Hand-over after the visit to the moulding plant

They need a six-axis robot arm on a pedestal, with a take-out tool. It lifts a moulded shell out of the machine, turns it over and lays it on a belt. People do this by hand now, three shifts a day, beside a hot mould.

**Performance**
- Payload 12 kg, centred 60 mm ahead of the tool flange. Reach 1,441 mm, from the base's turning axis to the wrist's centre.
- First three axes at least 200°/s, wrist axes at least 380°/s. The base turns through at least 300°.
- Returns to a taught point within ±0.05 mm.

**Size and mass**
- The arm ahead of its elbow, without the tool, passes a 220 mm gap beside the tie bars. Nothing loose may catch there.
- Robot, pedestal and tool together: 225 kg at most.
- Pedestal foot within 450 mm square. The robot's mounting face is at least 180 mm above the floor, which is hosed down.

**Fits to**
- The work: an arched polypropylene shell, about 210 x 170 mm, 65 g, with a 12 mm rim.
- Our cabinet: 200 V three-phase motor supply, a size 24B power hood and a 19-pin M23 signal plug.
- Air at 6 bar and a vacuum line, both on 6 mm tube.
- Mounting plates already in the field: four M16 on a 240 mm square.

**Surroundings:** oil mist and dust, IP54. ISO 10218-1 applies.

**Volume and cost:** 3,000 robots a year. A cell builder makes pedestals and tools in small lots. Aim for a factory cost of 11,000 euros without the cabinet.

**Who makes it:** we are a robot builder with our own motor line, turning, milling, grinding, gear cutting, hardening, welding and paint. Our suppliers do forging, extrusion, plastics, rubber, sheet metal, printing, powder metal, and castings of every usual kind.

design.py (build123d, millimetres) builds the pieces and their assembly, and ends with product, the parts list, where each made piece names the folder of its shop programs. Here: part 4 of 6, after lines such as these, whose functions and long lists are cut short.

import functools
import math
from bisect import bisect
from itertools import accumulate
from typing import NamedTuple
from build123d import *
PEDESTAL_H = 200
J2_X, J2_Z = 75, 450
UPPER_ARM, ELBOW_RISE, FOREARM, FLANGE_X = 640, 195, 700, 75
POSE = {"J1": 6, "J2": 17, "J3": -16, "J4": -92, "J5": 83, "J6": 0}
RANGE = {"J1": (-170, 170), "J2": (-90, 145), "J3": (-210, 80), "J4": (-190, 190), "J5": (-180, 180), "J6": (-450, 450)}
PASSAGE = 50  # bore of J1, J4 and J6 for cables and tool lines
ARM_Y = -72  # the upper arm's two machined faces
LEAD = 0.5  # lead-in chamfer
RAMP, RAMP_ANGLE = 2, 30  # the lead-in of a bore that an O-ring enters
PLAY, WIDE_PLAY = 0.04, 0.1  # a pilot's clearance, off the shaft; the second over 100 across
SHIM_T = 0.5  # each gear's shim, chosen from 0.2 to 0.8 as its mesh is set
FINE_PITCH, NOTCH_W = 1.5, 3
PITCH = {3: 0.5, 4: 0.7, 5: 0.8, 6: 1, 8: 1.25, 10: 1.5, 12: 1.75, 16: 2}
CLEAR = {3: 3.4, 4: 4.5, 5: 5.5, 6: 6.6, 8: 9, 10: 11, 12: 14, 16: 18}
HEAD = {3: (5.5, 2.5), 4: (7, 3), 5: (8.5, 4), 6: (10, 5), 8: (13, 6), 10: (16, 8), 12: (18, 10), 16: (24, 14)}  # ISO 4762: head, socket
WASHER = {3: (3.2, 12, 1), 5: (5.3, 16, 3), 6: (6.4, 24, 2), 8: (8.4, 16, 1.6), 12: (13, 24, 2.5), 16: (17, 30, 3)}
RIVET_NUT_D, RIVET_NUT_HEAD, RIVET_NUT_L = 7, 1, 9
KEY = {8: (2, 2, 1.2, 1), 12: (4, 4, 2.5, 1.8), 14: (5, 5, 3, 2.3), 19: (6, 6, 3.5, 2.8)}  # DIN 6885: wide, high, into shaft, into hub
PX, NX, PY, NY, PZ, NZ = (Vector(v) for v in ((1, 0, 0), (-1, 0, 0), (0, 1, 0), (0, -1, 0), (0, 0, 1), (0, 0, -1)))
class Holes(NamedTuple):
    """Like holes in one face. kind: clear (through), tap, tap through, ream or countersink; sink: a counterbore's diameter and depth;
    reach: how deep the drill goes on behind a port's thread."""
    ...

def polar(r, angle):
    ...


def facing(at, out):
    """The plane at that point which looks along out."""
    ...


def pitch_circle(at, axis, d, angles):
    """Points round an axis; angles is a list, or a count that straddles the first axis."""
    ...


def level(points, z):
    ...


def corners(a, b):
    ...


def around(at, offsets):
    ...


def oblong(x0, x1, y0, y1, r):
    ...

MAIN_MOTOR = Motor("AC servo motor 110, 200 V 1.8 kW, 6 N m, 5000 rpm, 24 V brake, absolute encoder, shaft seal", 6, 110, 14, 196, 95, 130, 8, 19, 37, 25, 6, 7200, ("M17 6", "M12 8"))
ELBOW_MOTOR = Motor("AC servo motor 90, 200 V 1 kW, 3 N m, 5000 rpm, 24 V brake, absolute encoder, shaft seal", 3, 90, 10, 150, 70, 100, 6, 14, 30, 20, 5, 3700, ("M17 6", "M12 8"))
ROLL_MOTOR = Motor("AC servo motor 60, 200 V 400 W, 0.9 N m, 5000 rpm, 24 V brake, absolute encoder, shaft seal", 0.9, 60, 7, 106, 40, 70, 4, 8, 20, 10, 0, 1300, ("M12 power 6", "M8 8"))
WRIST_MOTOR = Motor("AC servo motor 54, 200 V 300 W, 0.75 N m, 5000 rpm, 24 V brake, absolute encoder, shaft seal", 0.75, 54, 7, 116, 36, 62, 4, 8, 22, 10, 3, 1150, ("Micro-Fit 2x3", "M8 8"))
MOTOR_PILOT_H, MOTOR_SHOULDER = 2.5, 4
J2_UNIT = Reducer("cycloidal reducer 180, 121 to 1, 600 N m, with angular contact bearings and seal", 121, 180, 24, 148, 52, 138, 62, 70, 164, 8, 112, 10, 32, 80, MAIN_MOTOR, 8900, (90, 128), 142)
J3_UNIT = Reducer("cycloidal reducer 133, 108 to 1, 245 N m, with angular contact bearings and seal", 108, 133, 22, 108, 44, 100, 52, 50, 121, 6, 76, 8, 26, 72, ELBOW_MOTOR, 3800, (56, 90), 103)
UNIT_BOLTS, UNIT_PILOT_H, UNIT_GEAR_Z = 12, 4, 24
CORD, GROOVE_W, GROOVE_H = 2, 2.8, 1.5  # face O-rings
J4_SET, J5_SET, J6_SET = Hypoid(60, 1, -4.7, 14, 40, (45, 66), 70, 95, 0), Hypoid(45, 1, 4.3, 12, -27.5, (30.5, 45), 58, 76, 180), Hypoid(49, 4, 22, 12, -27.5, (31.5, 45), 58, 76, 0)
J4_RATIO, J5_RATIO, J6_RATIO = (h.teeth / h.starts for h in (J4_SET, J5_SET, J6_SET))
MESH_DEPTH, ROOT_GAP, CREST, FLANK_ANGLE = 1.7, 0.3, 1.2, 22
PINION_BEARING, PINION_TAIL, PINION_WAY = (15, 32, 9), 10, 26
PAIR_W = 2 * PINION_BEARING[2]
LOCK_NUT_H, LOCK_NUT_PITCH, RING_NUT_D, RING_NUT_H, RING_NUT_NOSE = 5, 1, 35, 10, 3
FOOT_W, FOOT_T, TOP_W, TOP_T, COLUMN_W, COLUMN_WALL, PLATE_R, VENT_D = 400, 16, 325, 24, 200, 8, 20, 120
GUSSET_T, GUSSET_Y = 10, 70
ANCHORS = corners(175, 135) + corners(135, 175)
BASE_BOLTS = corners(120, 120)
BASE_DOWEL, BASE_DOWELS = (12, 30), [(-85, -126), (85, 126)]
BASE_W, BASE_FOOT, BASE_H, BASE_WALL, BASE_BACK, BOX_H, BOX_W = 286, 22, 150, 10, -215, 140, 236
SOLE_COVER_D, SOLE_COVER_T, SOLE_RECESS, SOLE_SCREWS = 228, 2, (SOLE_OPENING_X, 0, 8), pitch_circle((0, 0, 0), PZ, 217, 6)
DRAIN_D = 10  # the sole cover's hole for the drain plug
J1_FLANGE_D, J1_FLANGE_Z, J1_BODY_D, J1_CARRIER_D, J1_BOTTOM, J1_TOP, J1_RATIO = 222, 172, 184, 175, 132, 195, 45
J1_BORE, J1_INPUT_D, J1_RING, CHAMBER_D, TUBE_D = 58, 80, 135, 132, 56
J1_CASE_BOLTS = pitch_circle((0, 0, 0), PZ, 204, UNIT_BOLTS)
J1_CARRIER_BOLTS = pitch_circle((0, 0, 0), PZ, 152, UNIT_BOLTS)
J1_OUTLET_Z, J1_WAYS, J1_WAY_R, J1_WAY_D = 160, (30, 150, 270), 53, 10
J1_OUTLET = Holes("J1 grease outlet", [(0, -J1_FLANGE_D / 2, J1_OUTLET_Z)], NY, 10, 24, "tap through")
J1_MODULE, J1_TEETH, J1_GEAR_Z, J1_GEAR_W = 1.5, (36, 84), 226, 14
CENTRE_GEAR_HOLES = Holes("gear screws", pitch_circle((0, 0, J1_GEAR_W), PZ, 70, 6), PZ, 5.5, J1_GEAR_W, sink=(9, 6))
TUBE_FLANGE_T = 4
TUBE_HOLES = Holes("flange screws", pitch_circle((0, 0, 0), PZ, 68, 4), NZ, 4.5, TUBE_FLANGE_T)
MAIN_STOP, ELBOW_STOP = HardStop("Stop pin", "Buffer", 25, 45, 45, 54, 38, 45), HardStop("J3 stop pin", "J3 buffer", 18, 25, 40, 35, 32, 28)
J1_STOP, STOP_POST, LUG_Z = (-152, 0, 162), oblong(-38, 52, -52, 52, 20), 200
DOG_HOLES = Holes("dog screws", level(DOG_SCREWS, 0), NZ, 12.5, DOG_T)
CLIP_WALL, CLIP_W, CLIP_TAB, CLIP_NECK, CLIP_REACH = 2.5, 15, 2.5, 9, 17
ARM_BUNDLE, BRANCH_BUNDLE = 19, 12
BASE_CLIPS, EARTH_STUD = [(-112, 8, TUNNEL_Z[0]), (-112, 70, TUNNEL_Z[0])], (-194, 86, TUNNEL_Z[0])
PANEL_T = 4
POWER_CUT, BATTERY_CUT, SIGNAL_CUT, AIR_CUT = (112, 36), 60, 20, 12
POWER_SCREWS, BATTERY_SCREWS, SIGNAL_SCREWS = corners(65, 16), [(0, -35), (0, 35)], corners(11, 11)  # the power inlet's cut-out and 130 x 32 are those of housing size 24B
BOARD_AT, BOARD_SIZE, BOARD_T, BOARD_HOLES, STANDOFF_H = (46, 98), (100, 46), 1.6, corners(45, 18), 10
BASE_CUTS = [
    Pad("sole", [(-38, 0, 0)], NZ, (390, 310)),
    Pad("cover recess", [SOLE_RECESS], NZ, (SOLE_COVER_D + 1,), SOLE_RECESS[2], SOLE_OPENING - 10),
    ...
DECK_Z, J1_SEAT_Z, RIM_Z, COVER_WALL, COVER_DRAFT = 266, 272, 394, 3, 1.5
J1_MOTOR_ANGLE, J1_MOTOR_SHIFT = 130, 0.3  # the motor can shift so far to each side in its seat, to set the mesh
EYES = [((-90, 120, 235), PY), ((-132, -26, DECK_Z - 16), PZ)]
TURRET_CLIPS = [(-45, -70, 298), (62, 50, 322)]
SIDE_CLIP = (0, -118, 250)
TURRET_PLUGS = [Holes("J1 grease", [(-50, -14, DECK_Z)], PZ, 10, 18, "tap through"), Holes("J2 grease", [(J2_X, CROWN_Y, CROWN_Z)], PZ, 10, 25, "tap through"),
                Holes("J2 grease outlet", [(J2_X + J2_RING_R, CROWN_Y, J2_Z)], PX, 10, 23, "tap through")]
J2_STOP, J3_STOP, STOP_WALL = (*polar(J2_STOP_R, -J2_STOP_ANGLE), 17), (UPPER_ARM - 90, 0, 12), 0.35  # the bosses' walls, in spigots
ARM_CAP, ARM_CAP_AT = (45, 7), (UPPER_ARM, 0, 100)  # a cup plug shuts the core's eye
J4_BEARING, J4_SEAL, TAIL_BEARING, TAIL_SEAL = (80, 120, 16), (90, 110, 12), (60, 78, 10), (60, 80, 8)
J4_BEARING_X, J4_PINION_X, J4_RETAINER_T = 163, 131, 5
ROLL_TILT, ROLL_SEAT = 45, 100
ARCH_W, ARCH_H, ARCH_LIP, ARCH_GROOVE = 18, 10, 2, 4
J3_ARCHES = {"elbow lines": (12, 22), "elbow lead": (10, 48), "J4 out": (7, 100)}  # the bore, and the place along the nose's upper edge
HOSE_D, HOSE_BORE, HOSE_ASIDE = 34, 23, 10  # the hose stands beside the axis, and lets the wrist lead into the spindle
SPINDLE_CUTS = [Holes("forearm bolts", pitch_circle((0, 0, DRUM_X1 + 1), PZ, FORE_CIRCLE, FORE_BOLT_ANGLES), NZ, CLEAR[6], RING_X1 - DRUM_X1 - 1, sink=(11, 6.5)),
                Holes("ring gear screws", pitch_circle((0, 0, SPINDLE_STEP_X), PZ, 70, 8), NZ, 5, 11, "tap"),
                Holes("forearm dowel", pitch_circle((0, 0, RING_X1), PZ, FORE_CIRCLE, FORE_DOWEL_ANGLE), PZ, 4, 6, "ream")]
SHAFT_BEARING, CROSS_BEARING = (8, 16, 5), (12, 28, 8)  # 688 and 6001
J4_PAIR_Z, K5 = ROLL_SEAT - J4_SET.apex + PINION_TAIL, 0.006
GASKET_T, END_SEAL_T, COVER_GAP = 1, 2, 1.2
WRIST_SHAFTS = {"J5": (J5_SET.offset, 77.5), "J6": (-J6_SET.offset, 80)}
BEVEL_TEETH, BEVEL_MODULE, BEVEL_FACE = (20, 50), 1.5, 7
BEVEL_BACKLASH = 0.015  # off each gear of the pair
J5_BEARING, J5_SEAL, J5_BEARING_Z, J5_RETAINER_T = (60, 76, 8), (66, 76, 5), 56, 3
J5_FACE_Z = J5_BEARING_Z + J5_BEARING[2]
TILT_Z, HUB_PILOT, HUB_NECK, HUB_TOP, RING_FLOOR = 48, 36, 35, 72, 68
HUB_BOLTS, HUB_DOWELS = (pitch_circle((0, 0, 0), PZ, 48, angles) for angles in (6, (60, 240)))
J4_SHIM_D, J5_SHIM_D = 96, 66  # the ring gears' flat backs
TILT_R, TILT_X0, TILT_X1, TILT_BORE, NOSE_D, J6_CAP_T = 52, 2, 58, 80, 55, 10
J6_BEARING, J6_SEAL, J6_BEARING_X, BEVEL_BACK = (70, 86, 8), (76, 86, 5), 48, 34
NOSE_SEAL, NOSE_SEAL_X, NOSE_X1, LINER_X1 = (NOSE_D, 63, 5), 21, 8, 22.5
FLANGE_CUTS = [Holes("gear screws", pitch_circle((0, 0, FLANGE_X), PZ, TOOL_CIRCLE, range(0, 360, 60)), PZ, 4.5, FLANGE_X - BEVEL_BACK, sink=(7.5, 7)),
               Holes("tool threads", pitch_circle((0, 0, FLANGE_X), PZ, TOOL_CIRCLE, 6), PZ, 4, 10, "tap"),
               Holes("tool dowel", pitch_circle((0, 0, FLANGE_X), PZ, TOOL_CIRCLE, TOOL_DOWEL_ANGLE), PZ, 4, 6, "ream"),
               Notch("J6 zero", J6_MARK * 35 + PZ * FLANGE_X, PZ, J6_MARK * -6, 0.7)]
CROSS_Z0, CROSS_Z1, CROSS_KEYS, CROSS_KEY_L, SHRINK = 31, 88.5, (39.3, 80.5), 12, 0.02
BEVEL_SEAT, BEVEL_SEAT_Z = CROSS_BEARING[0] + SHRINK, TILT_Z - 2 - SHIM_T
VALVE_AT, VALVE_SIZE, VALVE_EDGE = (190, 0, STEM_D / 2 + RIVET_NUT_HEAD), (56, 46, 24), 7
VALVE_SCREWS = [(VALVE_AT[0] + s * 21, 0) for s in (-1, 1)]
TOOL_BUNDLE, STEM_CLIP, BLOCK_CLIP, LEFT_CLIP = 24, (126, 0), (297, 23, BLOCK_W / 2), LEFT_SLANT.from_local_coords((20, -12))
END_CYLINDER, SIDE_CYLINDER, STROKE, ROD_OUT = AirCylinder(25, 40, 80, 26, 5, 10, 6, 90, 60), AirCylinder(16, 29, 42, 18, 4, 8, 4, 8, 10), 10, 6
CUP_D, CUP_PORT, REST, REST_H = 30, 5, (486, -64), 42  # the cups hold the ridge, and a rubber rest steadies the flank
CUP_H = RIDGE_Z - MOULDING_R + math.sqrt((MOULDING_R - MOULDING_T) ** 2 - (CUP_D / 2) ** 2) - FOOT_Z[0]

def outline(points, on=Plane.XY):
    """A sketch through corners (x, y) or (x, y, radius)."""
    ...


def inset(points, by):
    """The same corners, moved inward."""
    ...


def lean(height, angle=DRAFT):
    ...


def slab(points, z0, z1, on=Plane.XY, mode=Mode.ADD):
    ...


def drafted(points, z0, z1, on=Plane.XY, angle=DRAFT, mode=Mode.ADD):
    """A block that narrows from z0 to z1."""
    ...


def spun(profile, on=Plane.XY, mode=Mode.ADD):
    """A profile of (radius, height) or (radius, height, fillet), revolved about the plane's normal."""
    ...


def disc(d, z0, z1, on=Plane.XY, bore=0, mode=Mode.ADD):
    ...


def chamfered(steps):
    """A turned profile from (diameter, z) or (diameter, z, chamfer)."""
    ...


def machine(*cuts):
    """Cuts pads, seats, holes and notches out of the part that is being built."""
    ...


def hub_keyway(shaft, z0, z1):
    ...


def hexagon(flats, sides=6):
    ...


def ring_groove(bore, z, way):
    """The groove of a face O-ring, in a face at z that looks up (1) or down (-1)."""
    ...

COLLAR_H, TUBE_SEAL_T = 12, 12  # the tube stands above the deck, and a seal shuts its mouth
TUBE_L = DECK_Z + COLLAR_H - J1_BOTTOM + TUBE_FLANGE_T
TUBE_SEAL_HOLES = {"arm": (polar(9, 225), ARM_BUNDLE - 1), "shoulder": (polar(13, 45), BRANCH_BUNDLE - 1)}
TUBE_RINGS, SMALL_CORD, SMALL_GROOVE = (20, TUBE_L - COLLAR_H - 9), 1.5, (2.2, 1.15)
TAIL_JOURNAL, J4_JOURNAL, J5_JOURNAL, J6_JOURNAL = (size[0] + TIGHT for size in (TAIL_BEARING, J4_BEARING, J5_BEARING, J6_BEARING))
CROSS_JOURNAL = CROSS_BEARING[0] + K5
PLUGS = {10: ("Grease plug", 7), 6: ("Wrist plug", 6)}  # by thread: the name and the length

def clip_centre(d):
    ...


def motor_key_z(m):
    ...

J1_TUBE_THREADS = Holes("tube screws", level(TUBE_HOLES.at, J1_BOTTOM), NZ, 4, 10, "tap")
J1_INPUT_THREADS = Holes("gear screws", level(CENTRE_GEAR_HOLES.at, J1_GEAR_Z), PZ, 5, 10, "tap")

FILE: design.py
def make_j1_reducer_carrier():
    with BuildPart() as carrier:
        spun(chamfered([(TUBE_D, J1_BOTTOM + RAMP), (TUBE_D + 2 * lean(RAMP, RAMP_ANGLE), J1_BOTTOM), (J1_CARRIER_D, J1_BOTTOM, 1), (J1_CARRIER_D, J1_TOP, LEAD), (CHAMBER_D - PLAY, J1_TOP),
                        (CHAMBER_D - PLAY, J1_TOP + UNIT_PILOT_H, 1), (J1_INPUT_D + 0.1, J1_TOP + UNIT_PILOT_H), (J1_INPUT_D + 0.1, 160), (TUBE_D, 160)]))
        machine(Holes("carrier bolts", level(J1_CARRIER_BOLTS, J1_BOTTOM), NZ, 11, J1_TOP - J1_BOTTOM, sink=(17.5, 11)), J1_TUBE_THREADS)
        ring_groove(J1_RING, J1_TOP, 1)
        disc(J1_CARRIER_D + 1, J1_OUTLET_Z - 6, J1_OUTLET_Z + 6, bore=J1_CARRIER_D - 7, mode=Mode.SUBTRACT)  # the gaps round its cranks, discs and pins
        for angle in J1_WAYS:
            disc(J1_WAY_D + 4, J1_OUTLET_Z - 6, J1_GEAR_Z, Plane((*polar(J1_WAY_R, angle), 0)), mode=Mode.SUBTRACT)
            disc(J1_WAY_D, J1_WAY_R, J1_CARRIER_D / 2, Plane((0, 0, J1_OUTLET_Z), z_dir=polar(1, angle)), mode=Mode.SUBTRACT)
    return carrier.part


def make_j1_reducer_input():
    with BuildPart() as shaft:
        disc(J1_INPUT_D, 160.2, J1_GEAR_Z, bore=J1_BORE)
        machine(J1_INPUT_THREADS)
    return shaft.part


def case_threads(u):
    return Holes("case bolts", pitch_circle((0, 0, u.flange_z), PZ, u.case_circle, UNIT_BOLTS), PZ, u.case_screw, u.flange_z - 2, "tap through")


def make_reducer_case(u):
    with BuildPart() as case:
        spun(chamfered([(u.carrier_d + 0.1, 2), (u.flange_d, 2, 1), (u.flange_d, u.flange_z, 1), (u.body_d - WIDE_PLAY, u.flange_z), (u.body_d - WIDE_PLAY, u.body_z, 1), (u.carrier_d + 0.1, u.body_z)]))
        disc(u.body_d, u.flange_z + 6 - GROOVE_W / 2, u.flange_z + 6 + GROOVE_W / 2, bore=u.body_d - 2 * GROOVE_H, mode=Mode.SUBTRACT)
        machine(case_threads(u))
    return case.part


def make_reducer_carrier(u):
    with BuildPart() as carrier:
        spun(chamfered([(0, -UNIT_PILOT_H), (u.pilot - PLAY, -UNIT_PILOT_H, 1), (u.pilot - PLAY, 0), (u.carrier_d, 0, LEAD), (u.carrier_d, u.carrier_z, 1), (u.input_d + 1, u.carrier_z, 1), (u.input_d + 1, 12), (0, 12)]))
        machine(Holes("carrier bolts", pitch_circle((0, 0, u.carrier_z), PZ, u.carrier_circle, UNIT_BOLTS), PZ, CLEAR[u.carrier_screw], u.carrier_z, sink=(HEAD[u.carrier_screw][0] + 1.5, u.carrier_screw + 1)))
        for bore in u.rings:  # inside and outside the bolts
            ring_groove(bore, 0, -1)
    return carrier.part


def make_reducer_input(u):
    """The input gear, in the motor's coordinates."""
    m, end = u.motor, u.motor_z - UNIT_GEAR_Z
    with BuildPart() as gear:
        spun(chamfered([(m.shaft, MOTOR_SHOULDER, LEAD), (u.input_d, MOTOR_SHOULDER, 1), (u.input_d, end, 1), (CLEAR[m.draw], end), (CLEAR[m.draw], m.reach + 1), (m.shaft, m.reach + 1)]))
        hub_keyway(m.shaft, 0, m.reach)
    return gear.part


# A hypoid pair is lapped to 0.03 of backlash; the ring's flanks are drawn in two straight steps and a little freer
def tooth_gap(h, deep):
    """The outline that the pinion's thread sweeps through its ring, so deep under the tips."""
    cutter, under = h.d / 2 + ROOT_GAP + 0.05, h.d / 2 - MESH_DEPTH + deep
    chord, advance = math.sqrt(cutter ** 2 - under ** 2), h.lead * h.teeth / h.starts / 360
    flanks = []
    for r in (h.rim[0] + (h.rim[1] - h.rim[0]) * k / 4 for k in range(5)):
        angles = []
        for aside in (chord * k / 20 for k in range(-20, 21) if abs(h.offset + chord * k / 20) < 0.91 * r):
            angle = 180 - math.degrees(math.asin((h.offset + aside) / r))
            crest, half = h.lead * math.atan2(aside, under) / math.tau, CREST / 2 + (h.d / 2 - math.hypot(aside, under)) * lean(1, FLANK_ANGLE) + 0.04
            angles += [angle - (polar(r, angle)[0] - crest + side * half) / advance for side in (-1, 1)]
        flanks.append([Vector(*polar(r, pick(angles)), -deep) for pick in (min, max)])
    left, right = map(list, zip(*flanks))
    return Wire([Edge.make_spline(left), Edge.make_line(left[-1], right[-1]), Edge.make_spline(right[::-1]), Edge.make_line(right[0], left[0])])


def face_teeth(h, z, out, pinion_way):
    """Cuts a ring's teeth, whose tips lie at z."""
    gap = Solid.make_loft([tooth_gap(h, deep) for deep in (-0.1, MESH_DEPTH - ROOT_GAP, MESH_DEPTH + ROOT_GAP)], ruled=True)
    add([Plane((0, 0, z), polar(1, pinion_way + k * 360 / h.teeth), out) * gap for k in range(h.teeth)], mode=Mode.SUBTRACT)


J4_RING_SEAT = J4_BEARING_X - 7


def make_j4_ring_gear():
    face, bore, seat = J4_PINION_X + J4_SET.d / 2 - MESH_DEPTH, TAIL_JOURNAL + PLAY, J4_BEARING_X - SHIM_T
    with BuildPart() as ring:
        spun(chamfered([(bore, J4_RING_SEAT), (82, J4_RING_SEAT), (92, face), (130, face), (130, 150, 1), (J4_SHIM_D, 155), (J4_SHIM_D, seat, LEAD), (bore, seat, LEAD)]))
        face_teeth(J4_SET, face, NZ, 90 - ROLL_TILT - POSE["J4"])
        machine(Holes("screws", level(SPINDLE_CUTS[1].at, seat), PZ, CLEAR[5], seat - J4_RING_SEAT))
    return ring.part


def make_hypoid_pinion(h):
    """From z = 0: the tail with its keyed socket and the lock nut's thread, the journal, its shoulder, and the toothed head."""
    tail, shoulder, root = PINION_BEARING[0], PINION_TAIL + PAIR_W, h.d / 2 - MESH_DEPTH - ROOT_GAP
    pitch, start = abs(h.lead) / h.starts, shoulder + 7
    gap = [(r, start + side * ((pitch - CREST) / 2 + (r - h.d / 2) * lean(1, FLANK_ANGLE))) for r, side in ((root, -1), (h.d / 2 + 0.5, -1), (h.d / 2 + 0.5, 1), (root, 1))]
    with BuildPart() as pinion:
        spun(chamfered([(8, 0, 0.3), (tail, 0, LEAD), (tail, PINION_TAIL), (tail + K5, PINION_TAIL), (tail + K5, shoulder), (19.5, shoulder), (19.5, shoulder + 3, 1), (h.d, shoulder + 3), (h.d, h.length), (0, h.length), (0, 17), (8, 17)]))
        hub_keyway(8, 0, 16)
        coil = sweep(outline(gap, Plane.XZ), Edge.make_helix(abs(h.lead), abs(h.lead), root, (0, 0, start), lefthand=h.lead < 0), is_frenet=True, mode=Mode.PRIVATE)
        for k in range(h.starts):
            for turn in range(math.ceil((h.length + pitch - start) / abs(h.lead))):
                add(Pos(0, 0, turn * abs(h.lead)) * Rot(0, 0, h.toward + 360 * (start - h.apex + (k + 0.5) * pitch) / h.lead) * coil, mode=Mode.SUBTRACT)
    return pinion.part


def make_j5_ring_gear():
    face, back, seat = WRIST_SHAFTS["J5"][1] - J5_SET.d / 2 + MESH_DEPTH, J5_FACE_Z + J5_RETAINER_T + 0.6, J5_FACE_Z + SHIM_T
    with BuildPart() as ring:
        spun(chamfered([(HUB_NECK, seat, LEAD), (J5_SHIM_D, seat), (68, back), (88, back, LEAD), (88, face), (64, face), (59, RING_FLOOR), (HUB_NECK, RING_FLOOR)]))
        face_teeth(J5_SET, face, PZ, -POSE["J5"])
        machine(Holes("hub bolts", level(HUB_BOLTS, RING_FLOOR), PZ, CLEAR[5], RING_FLOOR - seat))
    return ring.part


def make_j6_ring_gear():
    face, seat, bore = WRIST_SHAFTS["J6"][1] + J6_SET.d / 2 - MESH_DEPTH, HUB_TOP + SHIM_T, CROSS_JOURNAL - SHRINK
    with BuildPart() as ring:
        spun(chamfered([(bore, seat, 0.3), (15.7, seat), (15.7, seat + 1), (24, seat + 1), (24, face), (64, face + 2.5), (65, face), (88, face), (88, face + 7, 1), (17, face + 7), (17, CROSS_Z1 + 0.5), (bore, CROSS_Z1 + 0.5)]))
        face_teeth(J6_SET, face, NZ, -POSE["J5"])
        hub_keyway(12, HUB_TOP, CROSS_Z1 + 1)
    return ring.part


def bevel_rim(teeth, mate):
    """The toothed rim's corners (radius, z from the apex): toe root, toe tip, heel tip, heel root."""
    pitch = Vector(teeth, mate) * BEVEL_MODULE / 2
    up, toe = Vector(mate, -teeth).normalized() * BEVEL_MODULE, 1 - BEVEL_FACE / pitch.length
    return [tuple((pitch + up * high) * share)[:2] for share, high in ((toe, -1.6), (toe, 1), (1, 1), (1, -1.6))]


def bevel_teeth(teeth, mate):
    pitch, up = Vector(teeth, 0, mate) * BEVEL_MODULE / 2, Vector(mate, 0, -teeth).normalized()
    back = pitch.length * teeth / mate
    involute = lambda r: math.tan(a := math.acos(min(back * math.cos(math.radians(20)) / r, 1))) - a
    flank = [(r, (math.pi * BEVEL_MODULE / 2 + BEVEL_BACKLASH) / 2 / back + involute(r) - involute(back)) for r in (back + h * BEVEL_MODULE for h in (-1.25, -0.6, 0, 0.6, 1.3))]
    gap = [pitch + up * (r * math.cos(a) - back) + PY * (r * math.sin(a)) for r, a in flank + [(r, -a) for r, a in flank[::-1]]]
    cutter = Solid.make_loft([Wire.make_polygon([p * share for p in gap]) for share in (0.8, 1.04)], ruled=True)
    add([cutter.rotate(Axis.Z, k * 360 / teeth) for k in range(teeth)], mode=Mode.SUBTRACT)


def make_j6_bevel_pinion():
    rim = bevel_rim(*BEVEL_TEETH)
    with BuildPart() as pinion:
        spun([(6, CROSS_Z0 + 2), (8.2, CROSS_Z0 + 2), (8.2, rim[0][1]), *rim, (11, TILT_Z - 3), (7.85, TILT_Z - 3), (7.85, BEVEL_SEAT_Z), (6, BEVEL_SEAT_Z)])
        bevel_teeth(*BEVEL_TEETH)
        hub_keyway(12, CROSS_Z0, TILT_Z)
    return pinion.part


BEVEL_THREADS = Holes("gear screws", level(FLANGE_CUTS[0].at, BEVEL_BACK), PZ, 4, 7.5, "tap")


def make_j6_bevel_wheel():
    rim = bevel_rim(*BEVEL_TEETH[::-1])
    with BuildPart() as wheel:
        spun([(NOSE_SEAL[1] / 2, rim[1][1]), *rim[2:], *chamfered([(73, 20), (76, 21), (76, BEVEL_BACK), (54 - PLAY, BEVEL_BACK), (54 - PLAY, BEVEL_BACK + 2.5), (PASSAGE, BEVEL_BACK + 2.5, LEAD),
                                                                   (PASSAGE, LINER_X1 + 1, 1), (NOSE_D + 2, LINER_X1 + 1), (NOSE_D + 2, NOSE_SEAL_X), (NOSE_SEAL[1], NOSE_SEAL_X)])])
        bevel_teeth(*BEVEL_TEETH[::-1])
        machine(BEVEL_THREADS)
    return wheel.part


# ---------------------------------------------------------------- units on the connector plate: its outer face on z = 0
POWER_H, HOOD_H, SIGNAL_H, SIGNAL_ELBOW, CELL_D, CELL_L, CELLS = 28, 66, 14, 32, 26, 50, corners(13.5, 13.5)
POWER_EXIT, LATCH_PINS, LUG_T = Vector(polar(1, 50)), [(-44, 0, 7), (44, 0, 7)], 0.8
MODULES, MODULE_PITCH, MODULE_W, MODULE_Z = 6, 14.6, 34.2, (-8, 22)
MODULE_LUGS, MODULE_LUG_Z = corners(2.5, MODULE_W / 2 + 1), (6, 10)
MODULE_X = [((MODULES - 1) / 2 - k) * MODULE_PITCH for k in range(MODULES)]


def make_power_inlet():
    with BuildPart() as inlet:
        slab(oblong(-70, 70, -21.5, 21.5, 4), 0, 4)
        slab(oblong(-60, 60, -20, 20, 4), 4, POWER_H)
        slab(oblong(-55, 55, -16, 16, 2), -6, 0)  # the modules' frame, with an earth terminal at each end
        slab(corners(MODULES * MODULE_PITCH / 2, MODULE_W / 2), *MODULE_Z, mode=Mode.SUBTRACT)
        for x in MODULE_X:
            slab(around((x, 0), MODULE_LUGS), *MODULE_LUG_Z, mode=Mode.SUBTRACT)
        for s in (-1, 1):  # locking levers
            slab([(-52, 12, 3), (52, 12, 3), (52, POWER_H + 13, 5), (36, POWER_H + 13, 5), (32, POWER_H - 4, 3), (-32, POWER_H - 4, 3), (-36, POWER_H + 13, 5), (-52, POWER_H + 13, 5)], s * 20, s * 23, Plane.XZ)
        for at in LATCH_PINS:
            disc(5, -25, 25, facing(PZ * POWER_H + at, PY), mode=Mode.SUBTRACT)
        machine(Holes("screws", level(POWER_SCREWS, 0), NZ, CLEAR[4], 4))
    return inlet.part


def make_power_module():
    with BuildPart() as module:
        slab([(x, y, 1) for x, y in corners(MODULE_PITCH / 2 - 0.2, MODULE_W / 2)], *MODULE_Z)
        slab(MODULE_LUGS, *MODULE_LUG_Z)
    return module.part


def make_power_plug():
    with BuildPart() as plug:
        loft([outline(oblong(-60, 60, -20, 20, 4)), outline(oblong(-58, 58, -20, 20, 5), Plane.XY.offset(24)), outline(oblong(-30, 30, -18, 18, 8), Plane.XY.offset(HOOD_H))], ruled=True)
        for at in LATCH_PINS:
            disc(5, -25, 25, facing(at, PY))
        slab(hexagon(32), HOOD_H, HOOD_H + 6)
        disc(28, HOOD_H + 6, HOOD_H + 36)
        disc(30, 0, 30, Plane((0, 0, HOOD_H + 22), z_dir=POWER_EXIT))  # elbow gland
    return plug.part


def make_signal_socket():
    with BuildPart() as socket:
        slab(oblong(-15, 15, -15, 15, 3), 0, 3)
        disc(SIGNAL_CUT, -6, SIGNAL_H)
        machine(Holes("screws", level(SIGNAL_SCREWS, 0), NZ, CLEAR[3], 3))
    return socket.part


def make_signal_plug():
    with BuildPart() as plug:
        disc(24, 0, 26)
        disc(22, 0, SIGNAL_ELBOW, Plane((0, 0, 13), z_dir=PX))
    return plug.part


def make_battery_box():
    with BuildPart() as box:
        slab(oblong(-33, 33, -41, 41, 6), 0, 3)
        slab(inset(oblong(-30, 30, -30, 30, 4), 0.3), -CELL_L + 1, 0)
        for at in CELLS:
            disc(CELL_D + 0.4, 3 - CELL_L, 3, Plane((*at, 0)), mode=Mode.SUBTRACT)
        machine(Holes("screws", level(BATTERY_SCREWS, 0), NZ, CLEAR[4], 3))
    return box.part


def make_battery_lid():
    with BuildPart() as lid:
        slab(oblong(-33, 33, -41, 41, 6), 0, 3)
        drafted(oblong(-29, 29, -29, 29, 6), 3, 6, angle=30)
        machine(Holes("screws", level(BATTERY_SCREWS, 0), NZ, CLEAR[4], 3))
    return lid.part


def make_cell():
    with BuildPart() as cell:
        spun(chamfered([(0, 0), (CELL_D, 0, 0.6), (CELL_D, CELL_L - 1.5, 0.6), (7, CELL_L - 1.5), (7, CELL_L), (0, CELL_L)]))
    return cell.part


def make_air_inlet():
    with BuildPart() as inlet:
        disc(AIR_CUT, -14, 14, bore=4)
        slab(hexagon(15), 0, 5)
        disc(4, 0, 5, mode=Mode.SUBTRACT)
    return inlet.part


def make_air_inlet_nut():
    with BuildPart() as nut:
        slab(hexagon(15), 0, 4)
        disc(AIR_CUT, 0, 4, mode=Mode.SUBTRACT)
    return nut.part


# ---------------------------------------------------------------- the tool's air parts
FITTING_H, ELBOW_MOUTH = 16, (17, 0, 9)
SIDE_FIXINGS = Holes("side fixings", [(0, -END_CYLINDER.side / 2, z) for z in (16, 66)], NY, 5, 5, sink=(12, 3.5))


def cylinder_ports(c):
    return Holes("ports", [(c.side / 2, 0, z) for z in (8, c.length - 8)], PX, 5, 4.5, "tap through")


def cylinder_threads(c):
    return Holes("fixing", level(corners(c.holes / 2, c.holes / 2), 0), NZ, c.screw, c.length, "tap through")


def make_cylinder_body(c):
    with BuildPart() as cylinder:
        slab([(x, y, 4) for x, y in corners(c.side / 2, c.side / 2)], 0, c.length)
        for s in (-1, 1):  # sensor grooves
            slab(oblong(-2, 2, *sorted((s * c.side / 2, s * (c.side / 2 - 3))), 0), 0, c.length, mode=Mode.SUBTRACT)
        disc(c.bore, 8, 16 + STROKE, mode=Mode.SUBTRACT)
        disc(c.rod + 0.1, 10, c.length, mode=Mode.SUBTRACT)
        machine(cylinder_ports(c), cylinder_threads(c), *[SIDE_FIXINGS] * (c is END_CYLINDER))
    return cylinder.part


def make_cylinder_rod(c):
    with BuildPart() as rod:
        disc(c.bore - 0.1, 8, 16)
        disc(c.rod, 16, c.length + ROD_OUT)
        disc(c.thread, c.length + ROD_OUT - 2.5 * c.thread, c.length + ROD_OUT, mode=Mode.SUBTRACT)
    return rod.part


def make_fitting():
    with BuildPart() as fitting:
        spun(chamfered([(2.5, -4), (5, -4, 0.4), (5, 0), (10.5, 0), (10.5, FITTING_H, 0.6), (2.5, FITTING_H)]))
        slab(hexagon(11), 0, 4)
        disc(2.5, 0, 4, mode=Mode.SUBTRACT)
    return fitting.part


def make_elbow_fitting():
    """Its tube leaves along x."""
    branch = facing((0, 0, ELBOW_MOUTH[2]), PX)
    with BuildPart() as fitting:
        spun(chamfered([(0, -4), (5, -4, 0.4), (5, 0), (0, 0)]))
        slab(hexagon(8), 0, 5)
        spun(chamfered([(0, -5), (10.5, -5, 1.5), (10.5, ELBOW_MOUTH[0], 0.6), (0, ELBOW_MOUTH[0])]), branch)
        disc(2.5, -4, ELBOW_MOUTH[2], mode=Mode.SUBTRACT)
        disc(4, -2, ELBOW_MOUTH[0], branch, mode=Mode.SUBTRACT)
    return fitting.part


def make_post(height):
    with BuildPart() as post:
        slab(hexagon(12), 0, height)
        disc(6, 0, height, mode=Mode.SUBTRACT)
    return post.part


def make_work_rest():
    with BuildPart() as rest:
        spun(chamfered([(6, 0), (14, 0), (14, REST_H, 1), (0, REST_H), (0, 12), (6, 12)]))
    return rest.part


def make_suction_cup():
    with BuildPart() as cup:
        spun(chamfered([(2.5, -4.5), (5, -4.5, 0.4), (5, 0), (12, 0), (12, CUP_H - 7), (CUP_D, CUP_H - 0.8), (CUP_D, CUP_H), (CUP_D - 3, CUP_H), (8, CUP_H - 4), (2.5, CUP_H - 4)]))
    return cup.part


VALVE_STATIONS = (3, 16, 29)  # vacuum, end cylinder, side cylinder
VALVE_OUTLETS = [(VALVE_SIZE[0] / 2 + 3, y, VALVE_SIZE[2] / 2 + z) for y in VALVE_STATIONS for z in (6, -6)]
VALVE_INLETS = [(x, VALVE_SIZE[1] - VALVE_EDGE + 3, VALVE_SIZE[2] / 2) for x in (-14, 2, 18)]  # cable, air, vacuum


def make_valve_block():
    long, wide, high = VALVE_SIZE
    with BuildPart() as block:
        slab(oblong(-long / 2, long / 2, -VALVE_EDGE, wide - VALVE_EDGE, 2), 0, high)
        for ports, out in ((VALVE_OUTLETS, PX), (VALVE_INLETS, PY)):
            for at in ports:
                disc(10, -3, 0, facing(at, out))
        for y in VALVE_STATIONS:  # solenoids
            slab(oblong(-14, 14, y - 5, y + 5, 1), high, high + 6)
        machine(Holes("screws", [(x - VALVE_AT[0], y, 0) for x, y in VALVE_SCREWS], NZ, CLEAR[5], high))
    return block.part


# ---------------------------------------------------------------- pieces
YELLOW, BLACK, WHITE, YELLOW_ABS = "#f0e832 paint", "#17171a paint", "#e8e6e4 paint", "#f0e832 plastic"
IRON, CAST_ALU, ALU, MILD, GEAR_STEEL, SHAFT_STEEL, SOFT_STEEL = "cast iron", "aluminium A356", "aluminium 6061-T6", "mild steel S235", "case-hardening steel 16MnCr5", "alloy steel 42CrMo4", "structural steel S355"

MADE = {
    "Pedestal foot": (MILD, WHITE), "Pedestal column": (MILD, WHITE), "Pedestal gusset": (MILD, WHITE), "Pedestal top": (MILD, WHITE),
    "Base": (IRON, BLACK), "Sole cover": ("steel DC01", "zinc steel"), "Plate gasket": ("rubber NBR", "black rubber"), "Connector plate": (MILD, BLACK), "Encoder board": ("FR4", "green plastic"),
    "Turret": (IRON, YELLOW), "Motor tray": ("ABS", YELLOW_ABS), "Turret hood": ("ABS", YELLOW_ABS), "Cable tube": ("steel C45", "blackened steel"), "Tube seal": ("rubber NBR", "black rubber"), "J1 centre gear": (GEAR_STEEL, "steel"), "J1 pinion": (GEAR_STEEL, "steel"),
    "Stop pin": (SOFT_STEEL, "blackened steel"), "J3 stop pin": (SOFT_STEEL, "blackened steel"), "J1 stop dog": ("steel C45", "blackened steel"),
    "Upper arm": (CAST_ALU, YELLOW), "Clamp plate": (MILD, BLACK),
    "Elbow housing": (CAST_ALU, YELLOW), "J3 motor cover": ("ABS", YELLOW_ABS), "J4 motor cover": ("ABS", "#323236 plastic"),
    "J4 spindle": (SHAFT_STEEL, "blackened steel"), "J4 retainer": ("steel C45", "blackened steel"), "J4 rear cover": (ALU, BLACK),
    "Forearm": (CAST_ALU, YELLOW), "Forearm cover": ("ABS", YELLOW_ABS), "Forearm gasket": ("rubber NBR", "black rubber"),
    "Forearm end seal": ("foam", "black rubber"), "Line guide": ("acetal (POM)", "white plastic"), "Forearm tube": ("aluminium 6063-T6", "aluminium"), "Outlet bracket": (ALU, BLACK), "Hose stay": (MILD, YELLOW),
    "Motor plate": (ALU, BLACK), "Wrist housing": (CAST_ALU, BLACK), "Wrist cover": ("aluminium A380", BLACK), "Wrist gasket": ("rubber NBR", "black rubber"),
    "Wrist pinion": (GEAR_STEEL, "steel"), "Wrist drive shaft": (GEAR_STEEL, "steel"), "J5 hub": (SHAFT_STEEL, "steel"), "J5 retainer": ("steel C45", "blackened steel"),
    "J6 cross shaft": (SHAFT_STEEL, "steel"), "Tilting body": (CAST_ALU, BLACK), "Tool flange": (SHAFT_STEEL, "blackened steel"), "J6 spacer": ("steel C45", "steel"), "J6 cap": (ALU, BLACK),
    "Cross spacer": ("steel C45", "steel"), "Pinion sleeve": (ALU, "aluminium"), "Wrist liner": (SHAFT_STEEL, "blackened steel"), "J4 ring shim": ("spring steel", "steel"), "J5 ring shim": ("spring steel", "steel"),
    "Tool adapter": (ALU, WHITE), "Adapter bush": ("rubber NBR", "#2f6fd0 rubber"), "Tool stem": ("aluminium 6063-T6", WHITE), "Stem block": (ALU, WHITE), "Cylinder bracket": (ALU, WHITE), "Rail bracket": (ALU, WHITE),
    "Tool rail": ("aluminium 6063-T6", "aluminium"), "Nest block": (ALU, "aluminium"), "Nest plate": ("acetal (POM)", "black plastic"), "End pad": (ALU, "aluminium"), "Side pad": (ALU, "aluminium")}
pieces = {name: {"folder": name.lower().replace(" ", "_"), "material": material, "finish": finish} for name, (material, finish) in MADE.items()}
pieces["Moulding"] = {"bought": "moulded shell, the work", "material": "PP", "finish": "white plastic", "grams": 65, "prop": True}


def tapped(*groups):
    return [{"male": False, "d": h.d, "pitch": PITCH[h.d], "from": Vector(p), "to": Vector(p) - h.out * h.depth} for h in groups for p in h.at]


def thread(d, z0, z1, male=True, pitch=None):
    return [{"male": male, "d": d, "pitch": pitch or PITCH[d], "from": [0, 0, z0], "to": [0, 0, z1]}]


def buy(piece, name, material, finish, grams, threads=()):
    pieces[piece] = {"bought": name, "material": material, "finish": finish, "grams": round(grams, 1), **({"threads": threads} if threads else {})}


MOTORS = {MAIN_MOTOR: "Main motor", ELBOW_MOTOR: "Elbow motor", ROLL_MOTOR: "Roll motor", WRIST_MOTOR: "Wrist motor"}
for m, title in MOTORS.items():
    for part, material, finish, share in (("case", "aluminium", BLACK, 0.2), ("stator", "electrical steel", "copper", 0.38), ("bearing", "bearing steel", "steel", 0.012),
                                          ("brake", "steel", "zinc steel", 0.17), ("encoder", "FR4", "green plastic", 0.01), ("cap", "PBT-GF30", "#c8202a plastic", 0.01)):
        buy(f"{title} {part}", m.name, material, finish, share * m.grams)
    buy(f"{title} rotor", m.name, "steel", "steel", 0.19 * m.grams, m.draw and thread(m.draw, m.reach, m.reach - 3 * m.draw, False))
J1_UNIT = "hollow cycloidal reducer 222, 45 to 1, 490 N m, with angular contact bearings, seals and grease outlet"
buy("J1 reducer case", J1_UNIT, "alloy steel", "blackened steel", 3600, tapped(J1_OUTLET))
buy("J1 reducer carrier", J1_UNIT, "alloy steel", "steel", 9400, tapped(J1_TUBE_THREADS))
buy("J1 reducer input", J1_UNIT, "alloy steel", "steel", 1200, tapped(J1_INPUT_THREADS))
for j, u in (("J2", J2_UNIT), ("J3", J3_UNIT)):
    buy(f"{j} reducer case", u.name, "alloy steel", "blackened steel", 0.3 * u.grams, tapped(case_threads(u)))
    buy(f"{j} reducer carrier", u.name, "alloy steel", "steel", 0.67 * u.grams)
    buy(f"{j} reducer input", u.name, "alloy steel", "steel", 0.03 * u.grams)
    buy(f"O-ring {u.case_ring}", f"O-ring, nbr 70, cord {CORD}, bore {u.case_ring} stretched to {u.body_d - 2 * GROOVE_H:g}", "rubber NBR", "black rubber", u.case_ring / 80)
for j, ratio, d, ring, pinion in (("J4", J4_RATIO, 130, 1120, 73), ("J5", J5_RATIO, 88, 200, 55), ("J6", J6_RATIO, 88, 300, 55)):
    buy(f"{j} ring gear", name := f"hypoid reducer set {d}, {ratio:g} to 1, lapped pair", "alloy steel", "steel", ring)  # the shop has no hypoid generator
    buy(f"{j} hypoid pinion", name, "alloy steel", "steel", pinion, thread(PINION_BEARING[0], 0, PINION_TAIL, pitch=LOCK_NUT_PITCH))
buy("J6 bevel pinion", "straight bevel gear, module 1.5, 20 teeth, hardened, lapped with its wheel", "alloy steel", "steel", 42)
buy("J6 bevel wheel", "straight bevel gear, module 1.5, 50 teeth, hardened, lapped with its pinion", "alloy steel", "steel", 320, tapped(BEVEL_THREADS))
BEARINGS = {"J4 bearing": (J4_BEARING, "crossed roller bearing 80 x 120 x 16", 700), "Tail bearing": (TAIL_BEARING, "thin section bearing 60 x 78 x 10", 105),
            "J5 bearing": (J5_BEARING, "crossed roller bearing 60 x 76 x 8", 95), "J6 bearing": (J6_BEARING, "crossed roller bearing 70 x 86 x 8", 110),
            "Pinion bearing": (PINION_BEARING, "angular contact bearing 7002 B, 15 x 32 x 9, 40 degrees, C 6.5 kN, matched for light preload", 30), "Shaft bearing": (SHAFT_BEARING, "miniature ball bearing 688, 8 x 16 x 5", 4),
            "Cross bearing": (CROSS_BEARING, "BEARING 6001", 21)}
for title, (_, name, grams) in BEARINGS.items():
    buy(f"{title} outer", name, "bearing steel", "steel", 0.58 * grams)
    buy(f"{title} inner", name, "bearing steel", "steel", 0.42 * grams)
for title, size in (("J4 seal", J4_SEAL), ("Tail seal", TAIL_SEAL), ("J5 seal", J5_SEAL), ("J6 seal", J6_SEAL), ("Nose seal", NOSE_SEAL)):
    buy(title, "rotary shaft seal {} x {} x {}, type A, nbr".format(*size), "rubber NBR", "black rubber", (size[1] ** 2 - size[0] ** 2) * size[2] / 580)  # drawn as pressed in, without the rim's oversize
for d in (ARM_BUNDLE, BRANCH_BUNDLE, HOSE_D):
    buy(f"Clip {d}", f"cushioned harness clip for {d} mm, one M6 hole", "zinc steel", "black rubber", 0.75 * d)
buy(f"Clip {TOOL_BUNDLE}", f"nylon harness clip for {TOOL_BUNDLE} mm, one M6 hole", "PA6", "white plastic", 5)
buy("Guide hose", "padded protective cable hose 34 x 23 with flange fitting", "PVC", "#a9abb2 plastic", 150)  # it bends, but is drawn stiff
buy("Grommet", "slit cable grommet with slanted strain relief sleeve, 30 mm hole, for 10 mm", "rubber NBR", "black rubber", 5)
for d, _ in J3_ARCHES.values():
    buy(f"Rim grommet {d}", f"slit cable grommet for an open notch of {ARCH_W}, for {d} mm", "rubber NBR", "black rubber", 3)
buy("Cable gland", "split flange gland with seal and strain relief for 19 mm, two M5 holes", "PA6", "black plastic", 20)
buy("Circlip", "external circlip 60 x 2", "spring steel", "blackened steel", 13)
pieces["Circlip"]["flexible"] = True
SHIMS = {"Shim": (PINION_WAY, PINION_BEARING[1]), "Cross shim": (CROSS_BEARING[0], 15), "Bevel shim": (J6_BEARING[0], 76)}
for title, (bore, outside) in SHIMS.items():
    buy(title, f"shim ring {bore} x {outside} x {SHIM_T}", "steel", "steel", (outside ** 2 - bore ** 2) * SHIM_T / 162)
buy("Lock nut", "self-locking slotted bearing nut M15 x 1, 25 x 5", "steel", "steel", 10, thread(PINION_BEARING[0], 0, -LOCK_NUT_H, False, LOCK_NUT_PITCH))
buy("Ring nut", "slotted bearing retaining ring, outside thread M35 x 1.5, 10 long", "steel", "blackened steel", 25, thread(RING_NUT_D, -RING_NUT_H, -RING_NUT_NOSE, pitch=FINE_PITCH))
buy("Anchor", "floor anchor M12 with nut and washer", "zinc steel", "zinc steel", 52)  # drawn and weighed as far as the floor
for d, (title, length) in PLUGS.items():
    buy(title, f"screw plug M{d} with hexagon socket and thread sealant", "steel", "blackened steel", d * d * length / 175, thread(d, 0, -length))
buy("Eye bolt", "eye bolt DIN580 M10, 230 kg, steel C15E, zinc-plated", "zinc steel", "zinc steel", 110, thread(10, 0, -17))
for stop in (MAIN_STOP, ELBOW_STOP):
    buy(stop.buffer, f"polyurethane bush {stop.neck} x {stop.buffer_d} x {stop.buffer_h}, 90 Shore A", "rubber PU", "black rubber", (stop.buffer_d ** 2 - stop.neck ** 2) * stop.buffer_h / 1060)
buy("Arm cap", "cup core plug {} x {}, with sealant".format(*ARM_CAP), "zinc steel", YELLOW, 18)
buy("Drain plug", f"push-in drain plug with baffle, for a {DRAIN_D} mm hole in {SOLE_COVER_T} mm sheet", "rubber NBR", "black rubber", 1.1)
buy("Rivet nut", "blind rivet nut M5, flat head, knurled, for a 7 mm hole", "aluminium", "aluminium", 0.7, thread(5, RIVET_NUT_HEAD, -RIVET_NUT_L, False))
buy("Standoff", "hexagon standoff M3 x 10, male and female", "brass", "brass", 2, thread(3, 0, -4) + thread(3, STANDOFF_H, STANDOFF_H - 6, False))
buy("Power inlet", name := "heavy-duty modular connector set 24B: panel housing with levers, hood, frames, four crimp modules of 6 pins 500 V 16 A and two of 12 pins 250 V 10 A", "aluminium", "#9a9ca0 paint", 300)
buy("Power module", name, "PC", "#c8c8c0 plastic", 18)
buy("Power plug", name, "aluminium", "#b4b6ba paint", 480)
buy("Signal socket", name := "signal connector set M23: flange socket and angled plug, 19 pins, 8 A", "brass", "nickel", 45)
buy("Signal plug", name, "zinc", BLACK, 110)
buy("Battery box", "panel battery box 4 x C in series, 6 V, with leads", "ABS", "black plastic", 70)
buy("Battery lid", "lid with spring contacts for panel battery box 4 x C", "ABS", "black plastic", 25)
buy("Cell", "alkaline cell C (LR14), 1.5 V", "steel", "nickel", 66)
buy("Air inlet", "bulkhead push-in union, 6 mm tube, M12 x 1, 10 bar", "brass", "nickel", 20, thread(12, 0, -14, pitch=1))
buy("Air inlet nut", "panel nut M12 x 1", "brass", "nickel", 3, thread(12, 0, 4, False, 1))
buy("Fitting", "one-touch air connector, M5 male, 6 mm tube, 16 long, 10 bar", "brass", "nickel", 6, thread(5, 0, -4))
buy("Elbow fitting", "one-touch air elbow, swivelling, M5 male, 6 mm tube, 10 bar", "brass", "nickel", 7, thread(5, 0, -4))
buy("Suction cup", "vacuum suction cup 30 mm, flat, nitrile on a long aluminium stem, M5 male, 24 N", "aluminium", "black rubber", 18, thread(5, 0, -4.5))
buy("Valve block", "valve block, two 5/2 valves and a vacuum valve, 24 V 1 W each, with vacuum switch and pressure switch, push-in ports", "aluminium", "#3f66a8 plastic", 160)
for title, c in (("End cylinder", END_CYLINDER), ("Side cylinder", SIDE_CYLINDER)):
    name = f"gripper air cylinder with long guide, bore {c.bore}, stroke {STROKE}, 6 bar"
    buy(f"{title} body", name, "aluminium", "aluminium", c.side ** 2 * c.length / 600, tapped(cylinder_ports(c), cylinder_threads(c)))
    buy(f"{title} rod", name, "stainless steel", "stainless steel", c.rod ** 2 * c.length / 170, thread(c.thread, c.length + ROD_OUT, c.length + ROD_OUT - 2.5 * c.thread, False))
for d, name in ((3, "shaft end washer 3.2 x 12 x 1"), (5, "hardened shaft end washer 5.3 x 16 x 3"), (6, "shaft end washer 6.4 x 24 x 2")):
    buy(f"Washer M{d}", name, "steel", "zinc steel", WASHER[d][1] ** 2 * WASHER[d][2] / 175)
pieces |= {"Washer M16": {"bought": "ISO7089 M16"}, "Washer M8": {"bought": "ISO7089 M8"}, "Nest washer": {"bought": "ISO7089 M6"}, "Nut M6": {"bought": "ISO7040 M6"},
           "Dowel": {"bought": "ISO2338 4x12"}, "Base dowel": {"bought": "ISO2338 {}x{}".format(*BASE_DOWEL)}, "Countersunk screw": {"bought": "ISO10642 M3x8"}}

BASE = Pos(0, 0, PEDESTAL_H) * Rot(0, 0, 180)
TURRET = BASE * Rot(0, 0, POSE["J1"])
SHOULDER = TURRET * Pos(J2_X, 0, J2_Z) * Rot(0, POSE["J2"], 0)
ARM = SHOULDER * Plane((0, ARM_Y, 0), x_dir=PZ, z_dir=NY).location
ELBOW = SHOULDER * Pos(0, 0, UPPER_ARM) * Rot(0, POSE["J3"], 0)
FORE = ELBOW * Pos(FOREARM, 0, ELBOW_RISE) * Rot(POSE["J4"] + 90, 0, 0)
TILT = FORE * Rot(0, 0, POSE["J5"])
FLANGE = TILT * Rot(POSE["J6"], 0, 0)
TOOL = FLANGE * Pos(FLANGE_X, 0, 0)
FLOOR = Pos(0, 0, 0)
PANEL = BASE * Plane.YZ.offset(BASE_BACK - GASKET_T - PANEL_T).location
ALONG_X = Plane.YZ.location

# ---------------------------------------------------------------- assembly, step by step
places, bodies, joins, order, joints = {}, {"base": []}, [], [[]], []


def spot(frame, at):
    return (frame * Pos(*Vector(at))).position


def heading(frame, way):
    return spot(frame, way) - frame.position


def on(frame, at, out=PZ, turn=0):
    return frame * facing(Vector(at), out).location * Rot(0, 0, turn)


def put(piece, link, at):
    """Places a copy on a link, and gives its name."""
    places.setdefault(piece, []).append(at)
    bodies.setdefault(link, []).append(name := f"{piece}-{len(places[piece])}")
    return name


def step(names, frame, way, travel):
    order[-1].append({"put": names, "from": heading(frame, way), "travel": travel})
    return names


def fit(piece, link, at, travel, way=PZ, pressed=None):
    """One copy, brought in along its own axis."""
    name = step([put(piece, link, at)], at, way, travel)[0]
    joins.extend([[name, pressed, "press"]] if pressed else [])
    return name


def then(frame, move):
    """Gives the last step a second move, further out."""
    last = order[-1][-1]
    last["path"] = [last.pop("from") * last.pop("travel"), heading(frame, move)]


def begin():
    order.append([])


def bring(name, frame, way, travel):
    """Ends what was built aside, and brings it in."""
    steps = order.pop()
    order[-1].append({"group": name, "steps": steps})
    step([f"@{name}"], frame, way, travel)


def screws(d, length, link, frame, points, out, above=0):
    pieces[f"Screw M{d}x{length}"] = {"bought": f"ISO4762 M{d}x{length}", "finish": "blackened steel"}
    return step([put(f"Screw M{d}x{length}", link, on(frame, Vector(p) + out * above, out)) for p in points], frame, out, length + 4 - min(above, 0))


def screws_in(holes, d, length, link, frame):
    return screws(d, length, link, frame, holes.at, holes.out, -holes.sink[1] if holes.sink else 0)


def o_ring(bore, cord, link, at, way=PZ, travel=60):
    pieces[f"O-ring {bore}"] = {"bought": f"ORING {bore}x{cord}"}
    fit(f"O-ring {bore}", link, at, travel, way)


def key(shaft, length, link, at):
    wide, high = KEY[shaft][:2]
    buy(f"Key {wide}", f"feather key {wide} x {high} x {length}, round ends", "steel", "steel", wide * high * length / 130)
    fit(f"Key {wide}", link, at, high + 2, PX)


def bearing(title, outer, inner, at, travel, way=PZ):
    """outer, inner: the link, and the copy that the ring is pressed into or onto, or None where it slides in."""
    rings = step([put(f"{title} outer", outer[0], at), put(f"{title} inner", inner[0], at)], at, way, travel)
    joins.extend([ring, seat[1], "press"] for ring, seat in zip(rings, (outer, inner)) if seat[1])


def dowels(link, frame, points, out, pressed):  # m6 pins in H7 holes, drawn at size and shut in by both blind ends
    joins.extend([name, pressed, "press"] for name in step([put("Dowel", link, on(frame, Vector(p) - out * 6, out)) for p in points], frame, out, 10))


def rivet_nuts(groups, link, frame, sheet):
    joins.extend([fit("Rivet nut", link, on(frame, at, holes.out), 15), sheet, "crimp"] for holes in groups for at in holes.at)


def plugs(groups, link, frame):
    for holes in groups:
        for at in holes.at:
            fit(PLUGS[holes.d][0], link, on(frame, at, holes.out), 10)


def hard_stop(stop, link, at, casting):
    pin = fit(stop.pin, link, at, stop.socket + 10, PZ, casting)
    fit(stop.buffer, link, at, stop.free, PZ, pin)


def hinge(name, parent, child, frame, axis=PZ):
    joints.append({"name": name, "type": "hinge", "on": parent, "moves": child, "at": frame.position, "axis": heading(frame, axis)})
    if name in RANGE:
        joints[-1]["range"] = [end - POSE[name] for end in RANGE[name]]


motors, clips = {}, {}


def motor(j, m, link, at, turn=0):
    """A motor with its key and O-ring; gives the rotor's place."""
    title, rotor = MOTORS[m], at * Rot(0, 0, turn)
    names = {part: put(f"{title} {part}", link, at) for part in ("case", "stator", "brake", "encoder", "cap")} | {"rotor": put(f"{title} rotor", f"{j} rotor", rotor)}
    step([*names.values(), *(put(f"{title} bearing", link, at * Pos(0, 0, z - m.flange)) for z in (0, -0.58 * m.length))], at, NZ, 10)
    key(m.shaft, m.key, f"{j} rotor", rotor * Pos(0, 0, motor_key_z(m)))
    o_ring(m.pilot + 5, CORD, link, at * Pos(0, 0, -GROOVE_H / 2))
    hinge(f"{j} motor", link, f"{j} rotor", at)
    motors[j] = (m, at, names)
    return rotor


def motor_screws(j, length, link):
    m, at, _ = motors[j]
    seats, washer = pitch_circle((0, 0, -m.flange), PZ, m.circle, 4), WASHER[8][2] * (m is MAIN_MOTOR)
    if washer:
        step([put("Washer M8", link, on(at, p, NZ)) for p in seats], at, NZ, 30)
    screws(m.screw, length, link, at, seats, NZ, washer)


def clip(name, d, link, frame, seat, out, toward, length=12):
    """A P-clip whose loop lies toward that side of its screw; it is noted as a hold for the harness."""
    at = frame * Plane(seat, x_dir=-Vector(toward), z_dir=out).location
    clips[name] = {"by": fit(f"Clip {d}", link, at, 6), "at": spot(at, clip_centre(d)), "along": heading(at, PY)}
    if length:
        screws(6, length, link, at, [(0, 0, CLIP_TAB)], PZ)


# Screws are class 12.9, torqued, with medium thread locker. The wrist's metal joints (motor plate, J5 hub, J6 cap, gear screws)
# get liquid flange sealant, the gear cases are filled with grease, and the earth lugs lie on bare metal

# Pedestal: fillet welds, MAG.
foot = fit("Pedestal foot", "base", FLOOR, 10)
column = fit("Pedestal column", "base", Pos(0, 0, FOOT_T), 20)
top = fit("Pedestal top", "base", Pos(0, 0, PEDESTAL_H - TOP_T), 20)
joins += [[column, foot, "weld"], [top, column, "weld"]]
for turn in range(0, 360, 90):
    for y in (-GUSSET_Y, GUSSET_Y):
        gusset = fit("Pedestal gusset", "base", Rot(0, 0, turn) * Pos(COLUMN_W / 2, y + GUSSET_T / 2, FOOT_T) * Rot(90, 0, 0), 110, PX)
        joins += [[gusset, other, "weld"] for other in (foot, column, top)]
anchors = step([put("Anchor", "base", Pos(x, y, FOOT_T)) for x, y in ANCHORS], FLOOR, PZ, 20)
for x, y in BASE_DOWELS:
    fit("Base dowel", "base", Pos(x, y, PEDESTAL_H - BASE_DOWEL[1] / 2), 20, PZ, top)

# Base, J1 and turret.
begin()
fit("Base", "base", BASE, 10)
for name, d, seat, toward in (("base arm", ARM_BUNDLE, BASE_CLIPS[0], PY), ("base shoulder", BRANCH_BUNDLE, BASE_CLIPS[1], NY)):
    clip(name, d, "base", BASE, seat, PZ, toward, 0)
    order[-1][-1] |= {"from": heading(BASE, NX), "travel": 130}
*_, earth_stud = screws_in(BASE_STUDS, 6, 20, "base", BASE)
step([put("Nut M6", "base", on(BASE, Vector(p) + PZ * under)) for p, under in zip([*BASE_CLIPS, EARTH_STUD], (CLIP_TAB, CLIP_TAB, LUG_T))], BASE, PZ, 30)
then(BASE, (-130, 0, 0))
begin()
centre_gear = TURRET * Rot(0, 0, J1_MOTOR_ANGLE - 180 / J1_TEETH[1])
step([put("J1 reducer case", "base", BASE), put("J1 reducer carrier", "turret", TURRET), put("J1 reducer input", "J1 input", centre_gear)], BASE, PZ, 10)
fit("J1 centre gear", "J1 input", centre_gear * Pos(0, 0, J1_GEAR_Z), 10)
screws_in(CENTRE_GEAR_HOLES, 5, 16, "J1 input", centre_gear * Pos(0, 0, J1_GEAR_Z))
plugs([J1_OUTLET], "base", BASE)
o_ring(J1_RING, CORD, "turret", on(TURRET, (0, 0, J1_TOP - GROOVE_H / 2)))
bring("J1 reducer", BASE, PZ, 70)
screws(8, 30, "base", BASE, level(J1_CASE_BOLTS, J1_FLANGE_Z - 6), PZ)
hard_stop(MAIN_STOP, "base", on(BASE, J1_STOP), "Base-1")
begin()
fit("Turret", "turret", TURRET, 10)
fit("J1 stop dog", "turret", dog := TURRET * Pos(0, 0, LUG_Z), 40, NZ)
screws_in(DOG_HOLES, 12, 45, "turret", dog)
bring("turret", TURRET, PZ, 60)
screws(10, 70, "turret", TURRET, level(J1_CARRIER_BOLTS, J1_BOTTOM + 11), NZ)
begin()
tube = on(TURRET, (0, 0, J1_BOTTOM - TUBE_FLANGE_T))
cable_tube = fit("Cable tube", "turret", tube, 10)
for z in TUBE_RINGS:
    o_ring(53, SMALL_CORD, "turret", tube * Pos(0, 0, z), travel=TUBE_L)
bring("cable tube", TURRET, NZ, 280)
screws_in(TUBE_HOLES, 4, 12, "turret", tube)
sole_cover = fit("Sole cover", "base", on(BASE, SOLE_RECESS, NZ), 15)
screws(4, 10, "base", BASE, SOLE_THREADS.at, NZ, SOLE_COVER_T)
fit("Drain plug", "base", on(BASE, SOLE_RECESS, NZ), 15, PZ, sole_cover)
bring("base", BASE, PZ, 20)
for x, y in BASE_BOLTS:
    fit("Washer M16", "base", on(BASE, (x, y, BASE_FOOT - 2)), 10)
    then(BASE, (0, 2 * y, 0))
    screws(16, 45, "base", BASE, [(x, y, BASE_FOOT + 1)], PZ)
    then(BASE, (0, 2 * y, 0))
hinge("J1", "base", "turret", TURRET * Pos(0, 0, J1_FLANGE_Z))
hinge("J1 input", "turret", "J1 input", TURRET * Pos(0, 0, J1_TOP), NZ)
plugs(TURRET_PLUGS, "turret", TURRET)
for at, out in EYES:
    fit("Eye bolt", "turret", on(TURRET, at, out), 20)
tube_seal = fit("Tube seal", "turret", mouth := TURRET * Pos(0, 0, DECK_Z + COLLAR_H - TUBE_SEAL_T), 20, PZ, cable_tube)
clips |= {f"tube {name}": {"by": tube_seal, "at": spot(mouth, (*at, TUBE_SEAL_T / 2)), "along": PZ} for name, (at, _) in TUBE_SEAL_HOLES.items()}
clip("turret arm", ARM_BUNDLE, "turret", TURRET, TURRET_CLIPS[0], PZ, polar(1, 135))
clip("turret side", ARM_BUNDLE, "turret", TURRET, SIDE_CLIP, PZ, polar(1, -105))

# Upper arm with both its reducers.
begin()
fit("Upper arm", "upper arm", ARM, 10)
for j, u, x, link, frame, length in (("J2", J2_UNIT, 0, "turret", TURRET * Pos(J2_X, 0, J2_Z), 70), ("J3", J3_UNIT, UPPER_ARM, "elbow", ELBOW, 60)):
    case, carrier = on(frame, (0, ARM_Y, 0), PY), on(ARM, (x, 0, 0), NZ)
    begin()
    step([put(f"{j} reducer case", link, case), put(f"{j} reducer carrier", "upper arm", carrier)], carrier, PZ, 20)
    for bore in u.rings:
        o_ring(bore, CORD, "upper arm", carrier * Pos(0, 0, GROOVE_H / 2), NZ)
    bring(f"{j} reducer", carrier, PZ, 20)
    screws(u.carrier_screw, length, "upper arm", carrier, pitch_circle((0, 0, u.carrier_z - u.carrier_screw - 1), PZ, u.carrier_circle, UNIT_BOLTS), PZ)
    fit(f"O-ring {u.case_ring}", link, case * Pos(0, 0, u.flange_z + 6), 60)
for stop, at in ((MAIN_STOP, J2_STOP), (ELBOW_STOP, J3_STOP)):
    hard_stop(stop, "upper arm", on(ARM, at, NZ), "Upper arm-1")
fit("Arm cap", "upper arm", on(ARM, Vector(ARM_CAP_AT) - PZ * (ARM_CAP[1] + LEAD)), 20, PZ, "Upper arm-1")
